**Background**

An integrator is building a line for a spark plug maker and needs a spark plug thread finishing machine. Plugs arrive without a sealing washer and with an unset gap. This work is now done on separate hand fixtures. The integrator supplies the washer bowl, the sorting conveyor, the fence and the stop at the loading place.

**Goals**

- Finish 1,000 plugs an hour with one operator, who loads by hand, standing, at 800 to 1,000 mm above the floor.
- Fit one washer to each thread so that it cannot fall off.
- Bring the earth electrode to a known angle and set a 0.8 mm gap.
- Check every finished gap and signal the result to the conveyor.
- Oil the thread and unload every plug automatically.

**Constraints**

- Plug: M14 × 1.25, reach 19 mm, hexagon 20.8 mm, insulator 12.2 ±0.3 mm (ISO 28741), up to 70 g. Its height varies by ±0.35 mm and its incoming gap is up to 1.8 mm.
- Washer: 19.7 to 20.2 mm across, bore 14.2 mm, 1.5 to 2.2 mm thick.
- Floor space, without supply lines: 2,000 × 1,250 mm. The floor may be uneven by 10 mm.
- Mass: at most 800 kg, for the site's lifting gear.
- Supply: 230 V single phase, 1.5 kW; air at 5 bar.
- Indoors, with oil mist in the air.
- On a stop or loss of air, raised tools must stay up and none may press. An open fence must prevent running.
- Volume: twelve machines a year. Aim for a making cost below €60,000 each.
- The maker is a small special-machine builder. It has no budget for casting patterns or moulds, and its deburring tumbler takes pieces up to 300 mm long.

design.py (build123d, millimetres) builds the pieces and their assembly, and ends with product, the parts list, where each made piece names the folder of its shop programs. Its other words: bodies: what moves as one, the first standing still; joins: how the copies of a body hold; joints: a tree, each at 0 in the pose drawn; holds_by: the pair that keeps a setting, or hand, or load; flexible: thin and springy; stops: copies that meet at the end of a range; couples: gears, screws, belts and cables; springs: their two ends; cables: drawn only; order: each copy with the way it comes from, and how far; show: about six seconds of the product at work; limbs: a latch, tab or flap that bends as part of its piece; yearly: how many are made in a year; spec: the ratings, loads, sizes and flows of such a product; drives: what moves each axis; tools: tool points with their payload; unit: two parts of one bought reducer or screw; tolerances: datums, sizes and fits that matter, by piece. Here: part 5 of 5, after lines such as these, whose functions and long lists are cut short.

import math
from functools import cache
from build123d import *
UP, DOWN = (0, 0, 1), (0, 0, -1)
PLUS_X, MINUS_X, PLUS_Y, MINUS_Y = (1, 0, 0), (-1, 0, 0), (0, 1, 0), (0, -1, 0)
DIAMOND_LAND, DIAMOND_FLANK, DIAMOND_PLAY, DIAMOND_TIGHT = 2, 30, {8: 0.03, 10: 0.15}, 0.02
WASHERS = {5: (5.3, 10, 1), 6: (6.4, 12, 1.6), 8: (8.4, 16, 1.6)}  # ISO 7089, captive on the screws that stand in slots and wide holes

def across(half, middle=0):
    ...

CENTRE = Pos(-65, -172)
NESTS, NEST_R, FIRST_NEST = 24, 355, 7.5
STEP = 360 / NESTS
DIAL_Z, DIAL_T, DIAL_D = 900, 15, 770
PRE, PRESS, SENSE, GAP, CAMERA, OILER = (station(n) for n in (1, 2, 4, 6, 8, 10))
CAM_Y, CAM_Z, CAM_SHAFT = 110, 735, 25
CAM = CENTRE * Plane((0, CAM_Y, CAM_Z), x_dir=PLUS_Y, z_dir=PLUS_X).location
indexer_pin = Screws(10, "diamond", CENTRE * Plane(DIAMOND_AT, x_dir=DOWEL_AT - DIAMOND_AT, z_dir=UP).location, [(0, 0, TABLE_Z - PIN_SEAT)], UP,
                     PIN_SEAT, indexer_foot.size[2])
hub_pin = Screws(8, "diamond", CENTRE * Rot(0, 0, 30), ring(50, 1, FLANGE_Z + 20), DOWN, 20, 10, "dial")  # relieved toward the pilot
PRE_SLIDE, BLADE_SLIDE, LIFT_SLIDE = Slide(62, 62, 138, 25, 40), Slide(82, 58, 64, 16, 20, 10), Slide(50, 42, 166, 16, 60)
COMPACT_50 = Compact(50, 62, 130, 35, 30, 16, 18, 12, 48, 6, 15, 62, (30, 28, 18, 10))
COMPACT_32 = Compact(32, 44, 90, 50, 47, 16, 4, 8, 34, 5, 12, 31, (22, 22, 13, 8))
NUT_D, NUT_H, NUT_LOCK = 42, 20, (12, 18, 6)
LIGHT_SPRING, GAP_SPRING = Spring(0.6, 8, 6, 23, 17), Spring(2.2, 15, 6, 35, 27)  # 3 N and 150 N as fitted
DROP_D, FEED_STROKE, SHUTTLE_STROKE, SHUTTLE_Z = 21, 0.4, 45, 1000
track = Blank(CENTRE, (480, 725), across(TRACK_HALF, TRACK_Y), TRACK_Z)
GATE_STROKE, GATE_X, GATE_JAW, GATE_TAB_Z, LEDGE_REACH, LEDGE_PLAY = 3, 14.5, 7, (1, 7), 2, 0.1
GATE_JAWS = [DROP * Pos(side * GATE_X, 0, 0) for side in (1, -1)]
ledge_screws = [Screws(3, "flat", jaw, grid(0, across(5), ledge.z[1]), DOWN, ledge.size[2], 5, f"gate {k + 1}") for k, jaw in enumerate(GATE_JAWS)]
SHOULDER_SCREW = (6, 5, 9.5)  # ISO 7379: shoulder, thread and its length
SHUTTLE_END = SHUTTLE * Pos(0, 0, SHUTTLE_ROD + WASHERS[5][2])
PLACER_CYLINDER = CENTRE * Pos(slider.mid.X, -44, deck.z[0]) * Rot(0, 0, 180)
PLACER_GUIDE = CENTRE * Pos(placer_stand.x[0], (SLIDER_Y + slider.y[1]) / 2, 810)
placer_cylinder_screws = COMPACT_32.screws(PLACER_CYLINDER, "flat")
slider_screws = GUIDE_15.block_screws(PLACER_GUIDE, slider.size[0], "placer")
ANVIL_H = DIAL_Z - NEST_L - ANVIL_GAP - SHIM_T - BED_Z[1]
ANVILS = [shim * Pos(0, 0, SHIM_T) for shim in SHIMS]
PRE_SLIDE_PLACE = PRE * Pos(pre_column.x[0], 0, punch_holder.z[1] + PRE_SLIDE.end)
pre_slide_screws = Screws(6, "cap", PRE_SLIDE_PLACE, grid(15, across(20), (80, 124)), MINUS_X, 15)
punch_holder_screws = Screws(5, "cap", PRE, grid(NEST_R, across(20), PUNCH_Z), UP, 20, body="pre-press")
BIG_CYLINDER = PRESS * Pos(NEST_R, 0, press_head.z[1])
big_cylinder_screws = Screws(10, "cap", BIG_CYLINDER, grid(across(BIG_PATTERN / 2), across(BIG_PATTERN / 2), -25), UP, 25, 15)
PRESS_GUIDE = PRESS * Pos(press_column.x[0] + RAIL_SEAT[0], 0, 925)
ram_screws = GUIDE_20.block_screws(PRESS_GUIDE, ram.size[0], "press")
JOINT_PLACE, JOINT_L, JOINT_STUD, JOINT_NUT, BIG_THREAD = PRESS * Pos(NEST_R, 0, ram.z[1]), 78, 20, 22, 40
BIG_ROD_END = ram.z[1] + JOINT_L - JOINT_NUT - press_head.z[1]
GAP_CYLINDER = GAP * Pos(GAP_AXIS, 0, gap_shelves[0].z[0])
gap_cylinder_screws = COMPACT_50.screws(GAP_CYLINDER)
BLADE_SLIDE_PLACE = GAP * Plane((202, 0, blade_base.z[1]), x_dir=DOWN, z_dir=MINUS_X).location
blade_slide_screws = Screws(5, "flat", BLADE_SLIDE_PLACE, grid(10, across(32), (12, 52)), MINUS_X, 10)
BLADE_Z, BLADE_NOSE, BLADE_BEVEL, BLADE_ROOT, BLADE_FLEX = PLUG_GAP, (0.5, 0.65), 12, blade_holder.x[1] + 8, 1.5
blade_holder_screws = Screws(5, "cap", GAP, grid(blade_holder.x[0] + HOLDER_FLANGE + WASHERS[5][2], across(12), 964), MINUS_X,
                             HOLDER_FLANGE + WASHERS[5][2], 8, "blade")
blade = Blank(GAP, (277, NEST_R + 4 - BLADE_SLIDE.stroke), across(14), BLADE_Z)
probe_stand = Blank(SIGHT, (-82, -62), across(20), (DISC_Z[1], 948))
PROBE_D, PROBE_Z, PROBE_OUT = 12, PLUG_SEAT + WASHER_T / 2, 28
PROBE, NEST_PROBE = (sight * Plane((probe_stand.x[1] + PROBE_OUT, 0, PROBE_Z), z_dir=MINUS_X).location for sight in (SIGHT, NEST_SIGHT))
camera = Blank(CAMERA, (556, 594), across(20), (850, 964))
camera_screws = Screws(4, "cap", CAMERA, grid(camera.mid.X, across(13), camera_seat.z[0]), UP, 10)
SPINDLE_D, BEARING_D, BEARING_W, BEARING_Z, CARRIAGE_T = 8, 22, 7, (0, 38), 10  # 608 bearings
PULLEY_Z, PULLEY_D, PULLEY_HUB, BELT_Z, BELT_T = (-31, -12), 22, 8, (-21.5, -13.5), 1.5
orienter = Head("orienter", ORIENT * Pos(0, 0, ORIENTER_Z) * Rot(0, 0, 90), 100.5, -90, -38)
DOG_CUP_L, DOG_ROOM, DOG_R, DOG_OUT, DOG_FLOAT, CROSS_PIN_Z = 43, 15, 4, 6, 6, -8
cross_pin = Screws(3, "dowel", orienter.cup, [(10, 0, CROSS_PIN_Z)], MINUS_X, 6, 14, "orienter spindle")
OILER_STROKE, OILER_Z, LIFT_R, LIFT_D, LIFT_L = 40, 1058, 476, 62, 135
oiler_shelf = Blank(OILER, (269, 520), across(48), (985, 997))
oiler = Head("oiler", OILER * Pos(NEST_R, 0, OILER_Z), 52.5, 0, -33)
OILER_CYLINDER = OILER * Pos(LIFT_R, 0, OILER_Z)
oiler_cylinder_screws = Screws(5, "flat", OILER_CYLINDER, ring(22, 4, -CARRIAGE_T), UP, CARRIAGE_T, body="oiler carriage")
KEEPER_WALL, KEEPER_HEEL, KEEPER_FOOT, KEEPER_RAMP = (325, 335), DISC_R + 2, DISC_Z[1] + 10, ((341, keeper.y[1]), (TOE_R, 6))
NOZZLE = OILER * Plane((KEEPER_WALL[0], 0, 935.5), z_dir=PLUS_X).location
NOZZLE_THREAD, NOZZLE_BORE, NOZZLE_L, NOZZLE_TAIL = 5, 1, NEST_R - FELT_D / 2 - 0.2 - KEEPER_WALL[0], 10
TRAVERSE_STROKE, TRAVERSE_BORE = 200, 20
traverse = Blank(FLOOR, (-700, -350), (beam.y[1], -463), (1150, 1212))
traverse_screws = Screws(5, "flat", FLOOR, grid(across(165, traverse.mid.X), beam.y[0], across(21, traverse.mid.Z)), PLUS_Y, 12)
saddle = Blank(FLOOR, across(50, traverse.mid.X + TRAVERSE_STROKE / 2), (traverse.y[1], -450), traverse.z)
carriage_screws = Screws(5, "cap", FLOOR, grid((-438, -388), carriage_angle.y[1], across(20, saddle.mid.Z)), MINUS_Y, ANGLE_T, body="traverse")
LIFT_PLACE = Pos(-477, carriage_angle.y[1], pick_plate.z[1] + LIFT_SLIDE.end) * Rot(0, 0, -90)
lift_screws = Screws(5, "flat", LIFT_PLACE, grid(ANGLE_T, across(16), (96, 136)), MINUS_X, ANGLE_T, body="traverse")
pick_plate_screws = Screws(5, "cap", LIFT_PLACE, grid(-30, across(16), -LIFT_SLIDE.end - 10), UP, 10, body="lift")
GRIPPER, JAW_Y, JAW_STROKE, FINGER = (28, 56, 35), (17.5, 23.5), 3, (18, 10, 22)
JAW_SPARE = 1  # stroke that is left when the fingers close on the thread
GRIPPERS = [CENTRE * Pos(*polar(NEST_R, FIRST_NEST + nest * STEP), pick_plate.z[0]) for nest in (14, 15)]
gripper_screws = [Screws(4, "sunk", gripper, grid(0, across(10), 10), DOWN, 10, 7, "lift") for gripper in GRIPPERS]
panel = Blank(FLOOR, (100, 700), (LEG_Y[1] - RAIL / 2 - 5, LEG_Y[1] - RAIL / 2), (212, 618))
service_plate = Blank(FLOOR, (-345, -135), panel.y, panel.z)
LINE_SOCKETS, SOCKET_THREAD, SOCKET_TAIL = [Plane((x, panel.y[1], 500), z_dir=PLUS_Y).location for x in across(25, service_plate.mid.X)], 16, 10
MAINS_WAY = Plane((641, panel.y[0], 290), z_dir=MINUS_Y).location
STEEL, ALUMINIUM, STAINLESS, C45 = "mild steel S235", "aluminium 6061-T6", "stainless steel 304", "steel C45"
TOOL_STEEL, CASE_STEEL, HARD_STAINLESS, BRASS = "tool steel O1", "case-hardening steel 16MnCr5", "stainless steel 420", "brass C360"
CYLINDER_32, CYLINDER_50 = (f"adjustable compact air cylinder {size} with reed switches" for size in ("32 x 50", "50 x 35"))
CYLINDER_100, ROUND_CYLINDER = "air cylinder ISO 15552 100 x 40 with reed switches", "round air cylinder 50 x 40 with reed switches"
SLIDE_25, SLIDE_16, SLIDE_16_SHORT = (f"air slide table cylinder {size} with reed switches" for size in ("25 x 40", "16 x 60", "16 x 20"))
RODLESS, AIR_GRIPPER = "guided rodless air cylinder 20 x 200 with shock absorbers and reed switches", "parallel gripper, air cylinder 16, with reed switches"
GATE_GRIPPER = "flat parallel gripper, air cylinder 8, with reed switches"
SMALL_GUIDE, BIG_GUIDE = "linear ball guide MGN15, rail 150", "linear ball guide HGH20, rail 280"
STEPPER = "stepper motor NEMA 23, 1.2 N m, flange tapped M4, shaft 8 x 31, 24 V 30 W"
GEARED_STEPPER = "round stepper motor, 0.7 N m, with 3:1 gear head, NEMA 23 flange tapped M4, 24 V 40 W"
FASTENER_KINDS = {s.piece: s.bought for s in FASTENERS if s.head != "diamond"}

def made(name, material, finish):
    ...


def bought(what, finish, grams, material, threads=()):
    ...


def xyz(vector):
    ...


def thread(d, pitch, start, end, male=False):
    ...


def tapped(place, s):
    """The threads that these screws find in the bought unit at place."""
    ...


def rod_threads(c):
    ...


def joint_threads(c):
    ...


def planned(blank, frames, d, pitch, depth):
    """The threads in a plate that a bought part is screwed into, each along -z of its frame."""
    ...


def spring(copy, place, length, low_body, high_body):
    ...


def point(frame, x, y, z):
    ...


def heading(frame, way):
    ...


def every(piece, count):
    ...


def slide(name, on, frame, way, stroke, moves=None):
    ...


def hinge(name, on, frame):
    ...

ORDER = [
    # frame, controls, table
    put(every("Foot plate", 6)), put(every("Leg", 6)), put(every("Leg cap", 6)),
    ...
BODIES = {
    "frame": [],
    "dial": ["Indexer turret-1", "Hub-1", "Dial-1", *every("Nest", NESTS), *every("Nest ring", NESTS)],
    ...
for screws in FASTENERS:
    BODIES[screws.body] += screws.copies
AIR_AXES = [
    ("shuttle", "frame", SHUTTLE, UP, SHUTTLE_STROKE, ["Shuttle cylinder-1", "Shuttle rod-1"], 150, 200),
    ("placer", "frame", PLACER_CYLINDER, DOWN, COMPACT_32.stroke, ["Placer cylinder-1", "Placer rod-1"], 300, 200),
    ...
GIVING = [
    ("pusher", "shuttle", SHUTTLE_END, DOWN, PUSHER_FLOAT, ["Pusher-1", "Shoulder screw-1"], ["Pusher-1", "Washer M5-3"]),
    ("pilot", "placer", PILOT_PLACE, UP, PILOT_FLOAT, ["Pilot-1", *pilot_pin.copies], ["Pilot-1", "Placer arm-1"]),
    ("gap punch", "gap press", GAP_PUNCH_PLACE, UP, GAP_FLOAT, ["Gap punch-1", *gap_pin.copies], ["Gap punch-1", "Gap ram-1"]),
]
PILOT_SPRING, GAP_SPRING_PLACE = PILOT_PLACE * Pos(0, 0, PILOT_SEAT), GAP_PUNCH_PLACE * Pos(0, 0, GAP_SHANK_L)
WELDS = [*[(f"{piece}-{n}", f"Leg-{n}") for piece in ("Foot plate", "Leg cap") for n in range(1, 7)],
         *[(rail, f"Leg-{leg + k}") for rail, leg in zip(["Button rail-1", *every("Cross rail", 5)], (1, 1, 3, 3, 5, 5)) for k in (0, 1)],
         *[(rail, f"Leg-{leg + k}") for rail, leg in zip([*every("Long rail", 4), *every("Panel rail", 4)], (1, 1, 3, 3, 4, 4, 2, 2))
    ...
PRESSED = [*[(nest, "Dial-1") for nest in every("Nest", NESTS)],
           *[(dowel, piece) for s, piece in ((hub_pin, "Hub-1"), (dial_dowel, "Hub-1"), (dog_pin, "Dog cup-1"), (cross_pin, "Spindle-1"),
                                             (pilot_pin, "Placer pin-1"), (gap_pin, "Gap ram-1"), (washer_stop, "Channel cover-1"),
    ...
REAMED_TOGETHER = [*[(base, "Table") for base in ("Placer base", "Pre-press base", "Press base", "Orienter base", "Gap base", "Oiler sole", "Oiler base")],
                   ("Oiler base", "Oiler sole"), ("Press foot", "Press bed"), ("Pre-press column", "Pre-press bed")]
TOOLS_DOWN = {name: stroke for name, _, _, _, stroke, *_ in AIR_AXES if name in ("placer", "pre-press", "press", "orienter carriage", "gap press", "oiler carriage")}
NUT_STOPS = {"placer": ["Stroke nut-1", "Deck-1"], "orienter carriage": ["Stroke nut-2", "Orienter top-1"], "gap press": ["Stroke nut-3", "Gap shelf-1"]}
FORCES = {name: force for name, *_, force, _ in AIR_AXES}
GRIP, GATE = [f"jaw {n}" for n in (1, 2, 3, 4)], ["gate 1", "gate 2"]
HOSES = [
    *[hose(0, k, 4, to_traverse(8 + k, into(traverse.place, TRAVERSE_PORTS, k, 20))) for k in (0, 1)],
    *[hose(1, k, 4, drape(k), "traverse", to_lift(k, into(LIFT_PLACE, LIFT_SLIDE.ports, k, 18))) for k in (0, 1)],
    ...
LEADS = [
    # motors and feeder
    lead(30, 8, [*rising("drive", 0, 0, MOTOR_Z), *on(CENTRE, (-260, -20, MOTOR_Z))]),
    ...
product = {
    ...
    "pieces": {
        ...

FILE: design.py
        "Shoulder screw": bought("shoulder screw ISO 7379 6 x 25, M5", "blackened steel", 9, "steel", [thread(5, 0.8, (0, 0, 0), (0, 0, -SHOULDER_SCREW[2]), True)]),
        "Light spring": made("Light spring", "spring steel", "steel"),
        "Gate body": bought(GATE_GRIPPER, "#58d8e0 paint", 60, "aluminium"),
        "Gate jaw": bought(GATE_GRIPPER, "#d03020 paint", 12, "steel", tapped(GATE_JAWS[0], ledge_screws[0])),
        "Ledge": made("Ledge", HARD_STAINLESS, "stainless steel"),
        "Placer base": made("Placer base", ALUMINIUM, "#6a4878 paint"),
        "Placer stand": made("Placer stand", ALUMINIUM, "#6a4878 paint"),
        "Deck": made("Deck", ALUMINIUM, "#ffa8ee paint"),
        "Slider": made("Slider", ALUMINIUM, "#708868 paint"),
        "Placer arm": made("Placer arm", ALUMINIUM, "#dc88b0 paint"),
        "Placer pin": made("Placer pin", STAINLESS, "stainless steel"),
        "Pilot": made("Pilot", HARD_STAINLESS, "stainless steel"),
        "Small rail": bought(SMALL_GUIDE, "steel", 150, "steel"),
        "Small block": bought(SMALL_GUIDE, "steel", 60, "steel", tapped(PLACER_GUIDE, slider_screws)),
        "Placer cylinder": bought(CYLINDER_32, "aluminium", 320, "aluminium", tapped(PLACER_CYLINDER, placer_cylinder_screws)),
        "Placer rod": bought(CYLINDER_32, "chrome", 240, "steel", rod_threads(COMPACT_32)),
        "Placer joint": bought("floating joint M8", "blackened steel", 55, "steel", joint_threads(COMPACT_32)),
        "Stroke nut": bought("stroke adjusting nut M12 x 1.25", "#2c5040 paint", 190, "steel", [thread(12, 1.25, (0, 0, 0), (0, 0, NUT_H))]),
        "Stroke lock nut": {"bought": "ISO4035 M12x1.25"},
        **{f"Joint nut M{c.thread}": {"bought": f"ISO4035 M{c.thread}"} for c in (COMPACT_32, COMPACT_50)},
        "Anvil shim": bought("laminated shim 36 x 9 x 3, peeled to 2 in steps of 0.025", "stainless steel", 15, "stainless steel"),
        "Anvil": made("Anvil", CASE_STEEL, "blackened steel"),
        "Punch": made("Punch", TOOL_STEEL, "blackened steel"),
        "Staking punch": made("Staking punch", TOOL_STEEL, "blackened steel"),
        "Pre-press base": made("Pre-press base", STEEL, "#58b0ff paint"),
        "Pre-press riser": made("Pre-press riser", STEEL, "#3878c0 paint"),
        "Pre-press bed": made("Pre-press bed", STEEL, "#c8b058 paint"),
        "Pre-press column": made("Pre-press column", STEEL, "#7c5c20 paint"),
        "Pre-press rib": made("Pre-press rib", STEEL, "#786810 paint"),
        "Punch holder": made("Punch holder", C45, "#503058 paint"),
        "Pre-press slide": bought(SLIDE_25, "#508060 paint", 950, "aluminium", tapped(PRE_SLIDE_PLACE, pre_slide_screws)),
        "Pre-press table": bought(SLIDE_25, "#508888 paint", 550, "aluminium", tapped(PRE_SLIDE_PLACE, punch_holder_screws)),
        "Press base": made("Press base", STEEL, "#60e8e0 paint"),
        "Press riser": made("Press riser", STEEL, "#781010 paint"),
        "Press bed": made("Press bed", STEEL, "#e8e080 paint"),
        "Press foot": made("Press foot", STEEL, "#98c0c0 paint"),
        "Press column": made("Press column", STEEL, "#e08020 paint"),
        "Press rib": made("Press rib", STEEL, "#3808e0 paint"),
        "Press head": made("Press head", STEEL, "#ffb0ff paint"),
        "Press rail": bought(BIG_GUIDE, "steel", 620, "steel"),
        "Press block": bought(BIG_GUIDE, "steel", 320, "steel", tapped(PRESS_GUIDE, ram_screws)),
        "Press cylinder": bought(CYLINDER_100, "#e85820 paint", 2900, "aluminium", tapped(BIG_CYLINDER, big_cylinder_screws)),
        "Press piston": bought(CYLINDER_100, "chrome", 1200, "steel", [thread(20, 1.5, (0, 0, BIG_ROD_END + BIG_THREAD), (0, 0, BIG_ROD_END), True)]),
        "Rod nut": bought("thin lock nut ISO 8675 M20 x 1.5", "zinc steel", 35, "steel", [thread(20, 1.5, (0, 0, 0), (0, 0, 10))]),
        "Floating joint": bought("floating joint M20 x 1.5 to M16", "blackened steel", 560, "steel",
                                 [thread(16, 2, (0, 0, 0), (0, 0, -JOINT_STUD), True), thread(20, 1.5, (0, 0, JOINT_L), (0, 0, JOINT_L - JOINT_NUT - 3))]),
        "Ram": made("Ram", C45, "#d098b0 paint"),
        "Gap base": made("Gap base", STEEL, "#a06078 paint"),
        "Gap wall": made("Gap wall", STEEL, "#b06880 paint"),
        "Gap side": made("Gap side", STEEL, "#c06898 paint"),
        "Gap shelf": made("Gap shelf", STEEL, "#e0985c paint"),
        "Anvil bracket": made("Anvil bracket", STEEL, "#b06880 paint"),
        "Lift cylinder": bought(CYLINDER_50, "#701858 paint", 900, "aluminium", tapped(GAP_CYLINDER, gap_cylinder_screws)),
        "Lift rod": bought(CYLINDER_50, "chrome", 480, "steel", rod_threads(COMPACT_50)),
        "Lift joint": bought("floating joint M12", "blackened steel", 130, "steel", joint_threads(COMPACT_50)),
        "Gap ram": made("Gap ram", C45, "#b01010 paint"),
        "Gap punch": made("Gap punch", TOOL_STEEL, "blackened steel"),
        "Gap spring": made("Gap spring", "spring steel", "steel"),
        "Tie arm": made("Tie arm", ALUMINIUM, "#ffd0c8 paint"),
        "Tie bar": made("Tie bar", ALUMINIUM, "#ffa0d8 paint"),
        "Blade base": made("Blade base", ALUMINIUM, "#989080 paint"),
        "Blade post": made("Blade post", ALUMINIUM, "#e0dce0 paint"),
        "Blade slide": bought(SLIDE_16_SHORT, "#284c28 paint", 560, "aluminium", tapped(BLADE_SLIDE_PLACE, blade_slide_screws)),
        "Blade table": bought(SLIDE_16_SHORT, "#b0ff98 paint", 300, "aluminium", tapped(BLADE_SLIDE_PLACE, blade_holder_screws)),
        "Blade holder": made("Blade holder", ALUMINIUM, "#a04078 paint"),
        "Gauge blade": made("Gauge blade", "spring steel", "steel") | {"flexible": True},
        "Blade clamp": made("Blade clamp", STEEL, "#486838 paint"),
        "Blade valve": bought("5/2 solenoid valve 24 V 1 W", "#c8c828 paint", 70, "aluminium"),
        "Sensor stand": made("Sensor stand", ALUMINIUM, "#404858 paint"),
        "Sensor bar": made("Sensor bar", ALUMINIUM, "#a07868 paint"),
        "Fibre sensor": bought("fibre-optic sensor 24 V 1 W", "#6038b0 plastic", 30, "ABS"),
        "Probe stand": made("Probe stand", ALUMINIUM, "#404070 paint")
        | planned(probe_stand, [PROBE * Pos(0, 0, PROBE_OUT + probe_stand.size[0])], PROBE_D, 1, probe_stand.size[0]),
        "Washer probe": bought("laser light sensor M12 x 1, range 10 to 60, 24 V 0.5 W", "#202848 plastic", 35, "brass", [thread(PROBE_D, 1, (0, 0, 56), (0, 0, 0), True)]),
        "Probe nut": bought("sensor lock nut M12 x 1", "brass", 4, "brass", [thread(PROBE_D, 1, (0, 0, 0), (0, 0, 4))]),
        "Camera base": made("Camera base", ALUMINIUM, "#e0a8a0 paint"),
        "Camera stand": made("Camera stand", ALUMINIUM, "#b07068 paint"),
        "Camera rib": made("Camera rib", ALUMINIUM, "#c08868 paint"),
        "Camera seat": made("Camera seat", ALUMINIUM, "#484060 paint"),
        "Camera": bought("smart camera with lens and ring light 24 V 6 W", "#88a098 paint", 320, "aluminium", tapped(camera.place, camera_screws)),
        "Orienter base": made("Orienter base", STEEL, "#602040 paint"),
        "Orienter column": made("Orienter column", STEEL, "#602040 paint"),
        "Orienter arm": made("Orienter arm", ALUMINIUM, "#103078 paint"),
        "Orienter wall": made("Orienter wall", ALUMINIUM, "#103078 paint"),
        "Orienter top": made("Orienter top", ALUMINIUM, "#508888 paint"),
        "Orienter carriage": made("Orienter carriage", ALUMINIUM, "#a8e0d8 paint"),
        "Spindle block": made("Spindle block", ALUMINIUM, "#90c0a0 paint"),
        "Spindle": made("Spindle", C45, "steel"),
        "Bearing inner ring": {"bought": "BEARING 608"},
        "Bearing outer ring": {"bought": "BEARING 608"},
        "Bearing spacer": made("Bearing spacer", ALUMINIUM, "aluminium"),
        "Orienter motor": bought(GEARED_STEPPER, "#b0e4ff paint", 1700, "aluminium", tapped(orienter.motor, orienter.motor_screws)),
        "Orienter rotor": bought(GEARED_STEPPER, "steel", 180, "steel"),
        "Oiler motor": bought(STEPPER, "#c0f0c8 paint", 560, "steel", tapped(oiler.motor, oiler.motor_screws)),
        "Oiler rotor": bought(STEPPER, "steel", 180, "steel"),
        "Pulley": bought("toothed pulley HTD 3M, 24 teeth, bore 8", "aluminium", 18, "aluminium", [thread(4, 0.7, (0, PULLEY_D / 2 - 1, PULLEY_HUB / 2), (0, SPINDLE_D / 2, PULLEY_HUB / 2))]),
        "Orienter belt": bought("toothed belt HTD 273-3M", "black rubber", 6, "rubber"),
        "Oiler belt": bought("toothed belt HTD 177-3M", "black rubber", 4, "rubber"),
        "Dog cup": made("Dog cup", STAINLESS, "stainless steel"),
        "Felt cup": made("Felt cup", ALUMINIUM, "aluminium"),
        "Felt ring": bought("soft oil felt ring 26.4 x 13.8 x 18", "felt", 3, "felt"),
        "Oiler sole": made("Oiler sole", STEEL, "#c8b880 paint"),
        "Oiler base": made("Oiler base", ALUMINIUM, "#70ffa0 paint"),
        "Oiler post": made("Oiler post", C45, "#a870e0 paint"),
        "Oiler shelf": made("Oiler shelf", ALUMINIUM, "#58f0ff paint"),
        "Post washer": bought("wide washer ISO 7093 M10", "#d0b0f8 paint", 12, "steel"),
        "Linear bush": bought("flanged linear ball bush LMH12UU", "steel", 70, "steel"),
        "Guide rod": made("Guide rod", "hardened shaft steel", "steel"),
        "Oiler carriage": made("Oiler carriage", ALUMINIUM, "#68b050 paint"),
        "Oiler cylinder": bought(ROUND_CYLINDER, "#88a880 paint", 620, "aluminium", tapped(OILER_CYLINDER, oiler_cylinder_screws)),
        "Oiler rod": bought(ROUND_CYLINDER, "chrome", 260, "steel", [thread(12, 1.75, (0, 0, oiler_shelf.z[1] - OILER_Z), (0, 0, oiler_shelf.z[0] - OILER_Z), True)]),
        "Hood front": made("Hood front", STAINLESS, "#582818 paint"),
        "Hood side": made("Hood side", STAINLESS, "#582818 paint"),
        "Oil valve": bought("oil metering valve 24 V 2 W", "#c89870 paint", 160, "brass"),
        "Keeper": made("Keeper", CASE_STEEL, "blackened steel"),
        "Oil nozzle": bought("oil nozzle M5, bore 1", "brass", 3, "brass", [thread(NOZZLE_THREAD, 0.8, (0, 0, 0), (0, 0, KEEPER_WALL[1] - KEEPER_WALL[0]), True)]),
        "Shelf": made("Shelf", STEEL, "#4f8c78 paint"),
        "Socket": made("Socket", ALUMINIUM, "#c88fd0 paint"),
        "Post": made("Post", C45, "#587848 paint"),
        "Post clamp": made("Post clamp", ALUMINIUM, "#8078c8 paint"),
        "Beam": made("Beam", ALUMINIUM, "#8494c8 paint"),
        "Traverse body": bought(RODLESS, "#887840 paint", 1700, "aluminium", tapped(traverse.place, traverse_screws)),
        "Traverse saddle": bought(RODLESS, "aluminium", 380, "aluminium", tapped(saddle.place, carriage_screws)),
        "Carriage angle": made("Carriage angle", "aluminium 6063-T6", "#4c4c80 paint"),
        "Unloader slide": bought(SLIDE_16, "#c0b840 paint", 650, "aluminium", tapped(LIFT_PLACE, lift_screws)),
        "Unloader table": bought(SLIDE_16, "#a09838 paint", 380, "aluminium", tapped(LIFT_PLACE, pick_plate_screws)),
        "Pick plate": made("Pick plate", ALUMINIUM, "#b04060 paint"),
        "Gripper body": bought(AIR_GRIPPER, "#302848 paint", 130, "aluminium", tapped(GRIPPERS[0], gripper_screws[0])),
        "Gripper jaw": bought(AIR_GRIPPER, "steel", 14, "steel"),
        "Finger": made("Finger", BRASS, "brass"),
        "Panel": made("Panel", STEEL, "light grey paint") | planned(panel, [MAINS_WAY], 12, 1.5, panel.size[1]),
        "Service plate": made("Service plate", STEEL, "light grey paint") | planned(service_plate, LINE_SOCKETS, SOCKET_THREAD, 1.5, panel.size[1]),
        "Cover gasket": made("Cover gasket", "foam", "black rubber"),
        "Filter mat": bought("filter mat G3 330 x 54 x 5, with adhesive rim", "felt", 4, "felt"),
        "Line socket": bought("M12 panel socket, 8 poles, 24 V, thread M16 x 1.5", "zinc steel", 22, "brass",
                              [thread(SOCKET_THREAD, 1.5, (0, 0, 0), (0, 0, -SOCKET_TAIL), True)]),
        "Control cover": made("Control cover", "steel DC01", "light grey paint"),
        "Main switch": bought("lockable main switch 230 V 16 A, two poles, in its own IP65 case with two cable glands", "grey plastic", 260, "PC V0"),
        "Breaker": bought("circuit breaker 230 V 10 A, two poles, with shrouded terminals and an earth terminal", "white plastic", 240, "PA6 V0"),
        "Contactor": bought("contactor 230 V 12 A, coil 24 V 4 W", "dark grey plastic", 380, "PA6 V0"),
        "Safety relay": bought("safety relay, two channels, 24 V 2 W", "yellow plastic", 190, "PC V0"),
        "Power supply": bought("power supply 230 V to 24 V 240 W", "aluminium", 900, "aluminium"),
        "PLC": bought("PLC with 48 inputs and 32 outputs, 24 V 20 W", "dark grey plastic", 1100, "PC-ABS V0"),
        "Terminal strip": bought("three-tier terminal strip, 90 ways, with earth bar and five 24 V fuses", "grey plastic", 420, "PA6 V0"),
        "Inverter": bought("inverter 230 V 400 W with brake output and safe torque off", "dark grey plastic", 900, "PC-ABS V0"),
        "Feeder controller": bought("feeder controller 230 V 1.5 A", "aluminium", 450, "aluminium"),
        "Stepper driver": bought("stepper driver 24 V 4 A", "black paint", 280, "aluminium"),
        "Valve island": bought("valve island, thirteen spring-return 5/2 valves, pilot checks with bleed buttons on the raising ports, 24 V 13 W", "aluminium", 2500, "aluminium"),
        "Air unit": bought("filter regulator G1/4 with gauge, lockable shut-off, monitored twin dump valve and pressure switch, 24 V 4 W", "aluminium", 1100, "aluminium"),
        "Oil tank": bought("air-pressed oil tank 0.3 l", "aluminium", 520, "aluminium"),
        "Button box": bought("button box: emergency stop with two break contacts, start and reset, 24 V", "yellow plastic", 300, "PC V0"),
        "Stop box": bought("button box: emergency stop with two break contacts, 24 V", "yellow plastic", 240, "PC V0"),
        "Earth lug": bought("toothed ring terminal M4 for 1.5 mm2", "zinc steel", 1, "copper"),
        "Earth nut": {"bought": "ISO4032 M4"},
        "Grommet": bought("cable grommet 32", "black rubber", 4, "rubber"),
        "Cable entry": bought("membrane cable grommet 40 for eleven leads, IP65, with strain relief", "black rubber", 12, "rubber"),
        "Gland": {"bought": "GLAND M12"},
        **{f"Washer M{d}": {"bought": f"ISO7089 M{d}"} for d in WASHERS},
        **{s.piece: bought(f"{s.bought}, with collar, hardened and ground, shank p6, head {s.d - DIAMOND_PLAY[s.d]:g}", "steel", grams, "steel")
           for s, grams in ((hub_pin, 11), (indexer_pin, 18))},
        **{name: {"bought": size} for name, size in FASTENER_KINDS.items()},
    },
    "bodies": BODIES,
    "joins": [*[[a, b, "weld"] for a, b in WELDS],  # MAG fillet welds
              *[[a, b, "press"] for a, b in PRESSED],
              *[[mat, "Control cover-1", "glue"] for mat in every("Filter mat", 2)],
              *[[f"Post clamp-{n}", f"Post-{n}", "clamp"] for n in (1, 2)]],
    "joints": [
        hinge("dial", "frame", CENTRE * Pos(0, 0, CAM_Z)), hinge("cam", "frame", CAM),
        slide("track", "frame", track.place, PLUS_X, across(FEED_STROKE)),
        *[slide(name, on, frame, way, (0, stroke)) for name, on, frame, way, stroke, *_ in AIR_AXES],
        *[hinge(f"{name} {shaft}", f"{name} carriage", frame) for name, head in (("orienter", orienter), ("oiler", oiler))
          for shaft, frame in (("spindle", head.place), ("rotor", head.motor))],
        slide("dog cup", "orienter spindle", orienter.cup, UP, (0, DOG_FLOAT)) | {"holds_by": "load"},
        *[slide(name, on, frame, way, (0, travel)) for name, on, frame, way, travel, *_ in GIVING],
    ],
    "stops": [*[{"joint": name, "at": end, "between": NUT_STOPS.get(name, pair) if end else pair} for name, _, _, _, stroke, pair, *_ in AIR_AXES
                for end in (0, stroke)],
              *[{"joint": "dog cup", "at": end, "between": ["Dog cup-1", *cross_pin.copies]} for end in (0, DOG_FLOAT)],
              *[{"joint": name, "at": end, "between": pair} for name, _, _, _, travel, *pairs in GIVING for end, pair in zip((0, travel), pairs)]],

    "springs": [spring("Light spring-1", SHUTTLE_END, LIGHT_SPRING.fitted, "shuttle", "pusher"),
                spring("Light spring-2", PILOT_SPRING, LIGHT_SPRING.fitted, "pilot", "placer"),
                spring("Gap spring-1", GAP_SPRING_PLACE, GAP_SPRING.fitted, "gap punch", "gap press")],
    "limbs": [{"name": "blade tongue", "of": "Gauge blade-1", "at": point(GAP, BLADE_ROOT, 0, blade.mid.Z), "axis": heading(GAP, MINUS_Y),
               "range": list(across(BLADE_FLEX)),
               "box": [xyz(blade.at(BLADE_ROOT, blade.y[0], blade.z[0] - 1)), xyz(blade.at(blade.x[1] + 1, blade.y[1], blade.z[1] + 1))]}],
    "couples": [
        {"follows": "cam", "drive": "dial", "ratio": NESTS, "between": ["Indexer cam-1", "Indexer turret-1"], "unit": True},
        {"follows": "orienter rotor", "drive": "orienter spindle", "between": ["Pulley-2", "Pulley-1"], "belt": "Orienter belt-1"},
        {"follows": "oiler rotor", "drive": "oiler spindle", "between": ["Pulley-4", "Pulley-3"], "belt": "Oiler belt-1"},
    ],
    "drives": [
        {"joint": "dial", "by": ["Gear motor-1", "Worm wheel-1"], "rated": 60, "peak": 150, "speed": 30, "brake": True},
        {"joint": "track", "by": ["Feeder base-1", "Feeder top-1"], "rated": 60, "peak": 60, "speed": 120},
        {"joint": "orienter spindle", "by": ["Orienter motor-1", "Orienter rotor-1"], "rated": 0.5, "peak": 1.5, "speed": 720},
        {"joint": "oiler spindle", "by": ["Oiler motor-1", "Oiler rotor-1"], "rated": 0.5, "peak": 1, "speed": 1200},
        *[{"joint": name, "by": pair, "rated": force, "peak": round(1.2 * force), "speed": speed} for name, _, _, _, _, pair, force, speed in AIR_AXES],
    ],
    "tools": [{"on": "Dial-1", "at": point(PRE, NEST_R, 0, DIAL_Z), "payload_kg": 2},
              *[{"on": f"Gripper body-{n + 1}", "at": point(gripper, 0, 0, -50), "payload_kg": 0.07} for n, gripper in enumerate(GRIPPERS)]],
    # Rails: 230 V, 10 A from the mains lead by the main switch and the breaker; with the switch off, nothing under the cover is live.
    #   The earth core goes on to the strip's earth bar. From there panel, frame (lead 20), table (lead 25) and cover have an earth wire each,
    #   and dial motor and feeder an earth core.
    #   230 V switched by the contactor: inverter (2.5 A out, 3.8 A peak) and feeder controller (1.5 A).
    #   24 V, 10 A from the power supply, by the strip's fuses (6.3 A for the drivers, 2 A for each other branch):
    #   PLC 0.9 A, safety relay and contactor 0.3 A, sensors and camera 0.6 A; through the safety relay's contacts
    #   the stepper drivers (2 x 2.5 A at peak) and the valves (0.8 A). Air at 5 bar from the air unit; each cylinder's fittings throttle its exhaust.
    # Dial motor (1.4 A) and its brake: inverter and its brake output, lead 30 (7 x 0.75 mm2). Feeder magnet (0.3 A): feeder controller, lead 0.
    # Orienter and oiler motors (2.8 A a phase): one stepper driver each, stepped by the PLC, leads 1 and 2 (4 x 0.75 mm2, for flexing).
    # PLC inputs: cycle switch, lead 3; camera, 4; fibre sensor, 5; washer probe, 6; nest probe, 31 (a plug seen there holds the dial at its next stop); reed switches of the thirteen cylinders, 9 to 19, 26 and 27.
    # PLC outputs: blade valve, lead 7; oil valve, 8 (it doses while the felt is down and turns); valve island, 21.
    # Safety relay: its two channels run in series through the end stop button (lead 23, with start and reset), the rear one (lead 24)
    #   and the first line socket (lead 28), which takes the line's fence, light curtain and the stop at the loading place:
    #   unplugged, it leaves both open and nothing runs.
    #   The relay drops the contactor, the inverter's torque, the steppers' rail, the valves and the dump valve (lead 22), whose spool contacts
    #   and pressure switch lie in its reset loop. The brake falls in, and the valves spring back and vent the pressing side of every cylinder.
    #   The pilot checks sit on the raising side only: they keep a tool from falling, cannot make it press, and are bled by their buttons.
    # The second line socket (lead 29) gives the camera's verdict on each unloaded plug to the sorting conveyor, and takes its ready signal.
    #   Fence, light curtain, washer bowl and conveyor belong to the line.
    # Ties every 200 hold the lines to table and stands, and relieve their plugs; the ties are left off
    "cables": HOSES + LEADS,
    "order": ORDER,
    "tolerances": {"together": [list(pair) for pair in REAMED_TOGETHER]},
    # Two cycles: all tools work at each step, and the unloader takes two plugs at every second one
    "show": [
        {"move": {"dial": STEP, "shuttle": SHUTTLE_STROKE, "track": -FEED_STROKE}, "seconds": 0.6},
        {"move": {"blade": BLADE_SLIDE.stroke, "shuttle": 0, "track": FEED_STROKE}, "seconds": 0.3},
        {"move": {**TOOLS_DOWN, "lift": LIFT_SLIDE.stroke}, "seconds": 0.6},
        {"move": {"orienter spindle": 360, "oiler spindle": 540, **dict.fromkeys(GATE, GATE_STROKE), **dict.fromkeys(GRIP, JAW_STROKE - JAW_SPARE)}, "seconds": 0.6},
        {"move": {**dict.fromkeys(TOOLS_DOWN, 0), "lift": 0}, "seconds": 0.5},
        {"move": {"blade": 0, **dict.fromkeys(GATE, 0)}, "seconds": 0.2},
        {"move": {"dial": 2 * STEP, "traverse": TRAVERSE_STROKE, "shuttle": SHUTTLE_STROKE, "track": -FEED_STROKE}, "seconds": 0.6},
        {"move": {"blade": BLADE_SLIDE.stroke, "shuttle": 0, "track": 0}, "seconds": 0.3},
        {"move": {**TOOLS_DOWN, "lift": LIFT_SLIDE.stroke}, "seconds": 0.6},
        {"move": {"orienter spindle": 720, "oiler spindle": 1080, **dict.fromkeys(GATE, GATE_STROKE), **dict.fromkeys(GRIP, 0)}, "seconds": 0.6},
        {"move": {**dict.fromkeys(TOOLS_DOWN, 0), "lift": 0}, "seconds": 0.5},
        {"move": {"blade": 0, "traverse": 0, **dict.fromkeys(GATE, 0)}, "seconds": 0.6},
    ],
    "spec": {"grams": 650000, "volts": 230, "watts": 1500,
             "flows": [{"of": "oil", "bar": 5, "in": point(NOZZLE, 0, 0, 1 - NOZZLE_TAIL), "out": point(NOZZLE, 0, 0, NOZZLE_L - 1), "bore": 0.8}],
             "loads": [*[{"on": f"Anvil-{n + 1}", "newtons": FORCES[axis], "way": list(DOWN), "at": point(ANVILS[n], 0, 0, ANVIL_H)}
                         for n, axis in enumerate(("pre-press", "press", "gap press"))],
                       {"on": "Press head-1", "newtons": FORCES["press"], "way": list(UP), "at": point(BIG_CYLINDER, 0, 0, 0)}]},
}
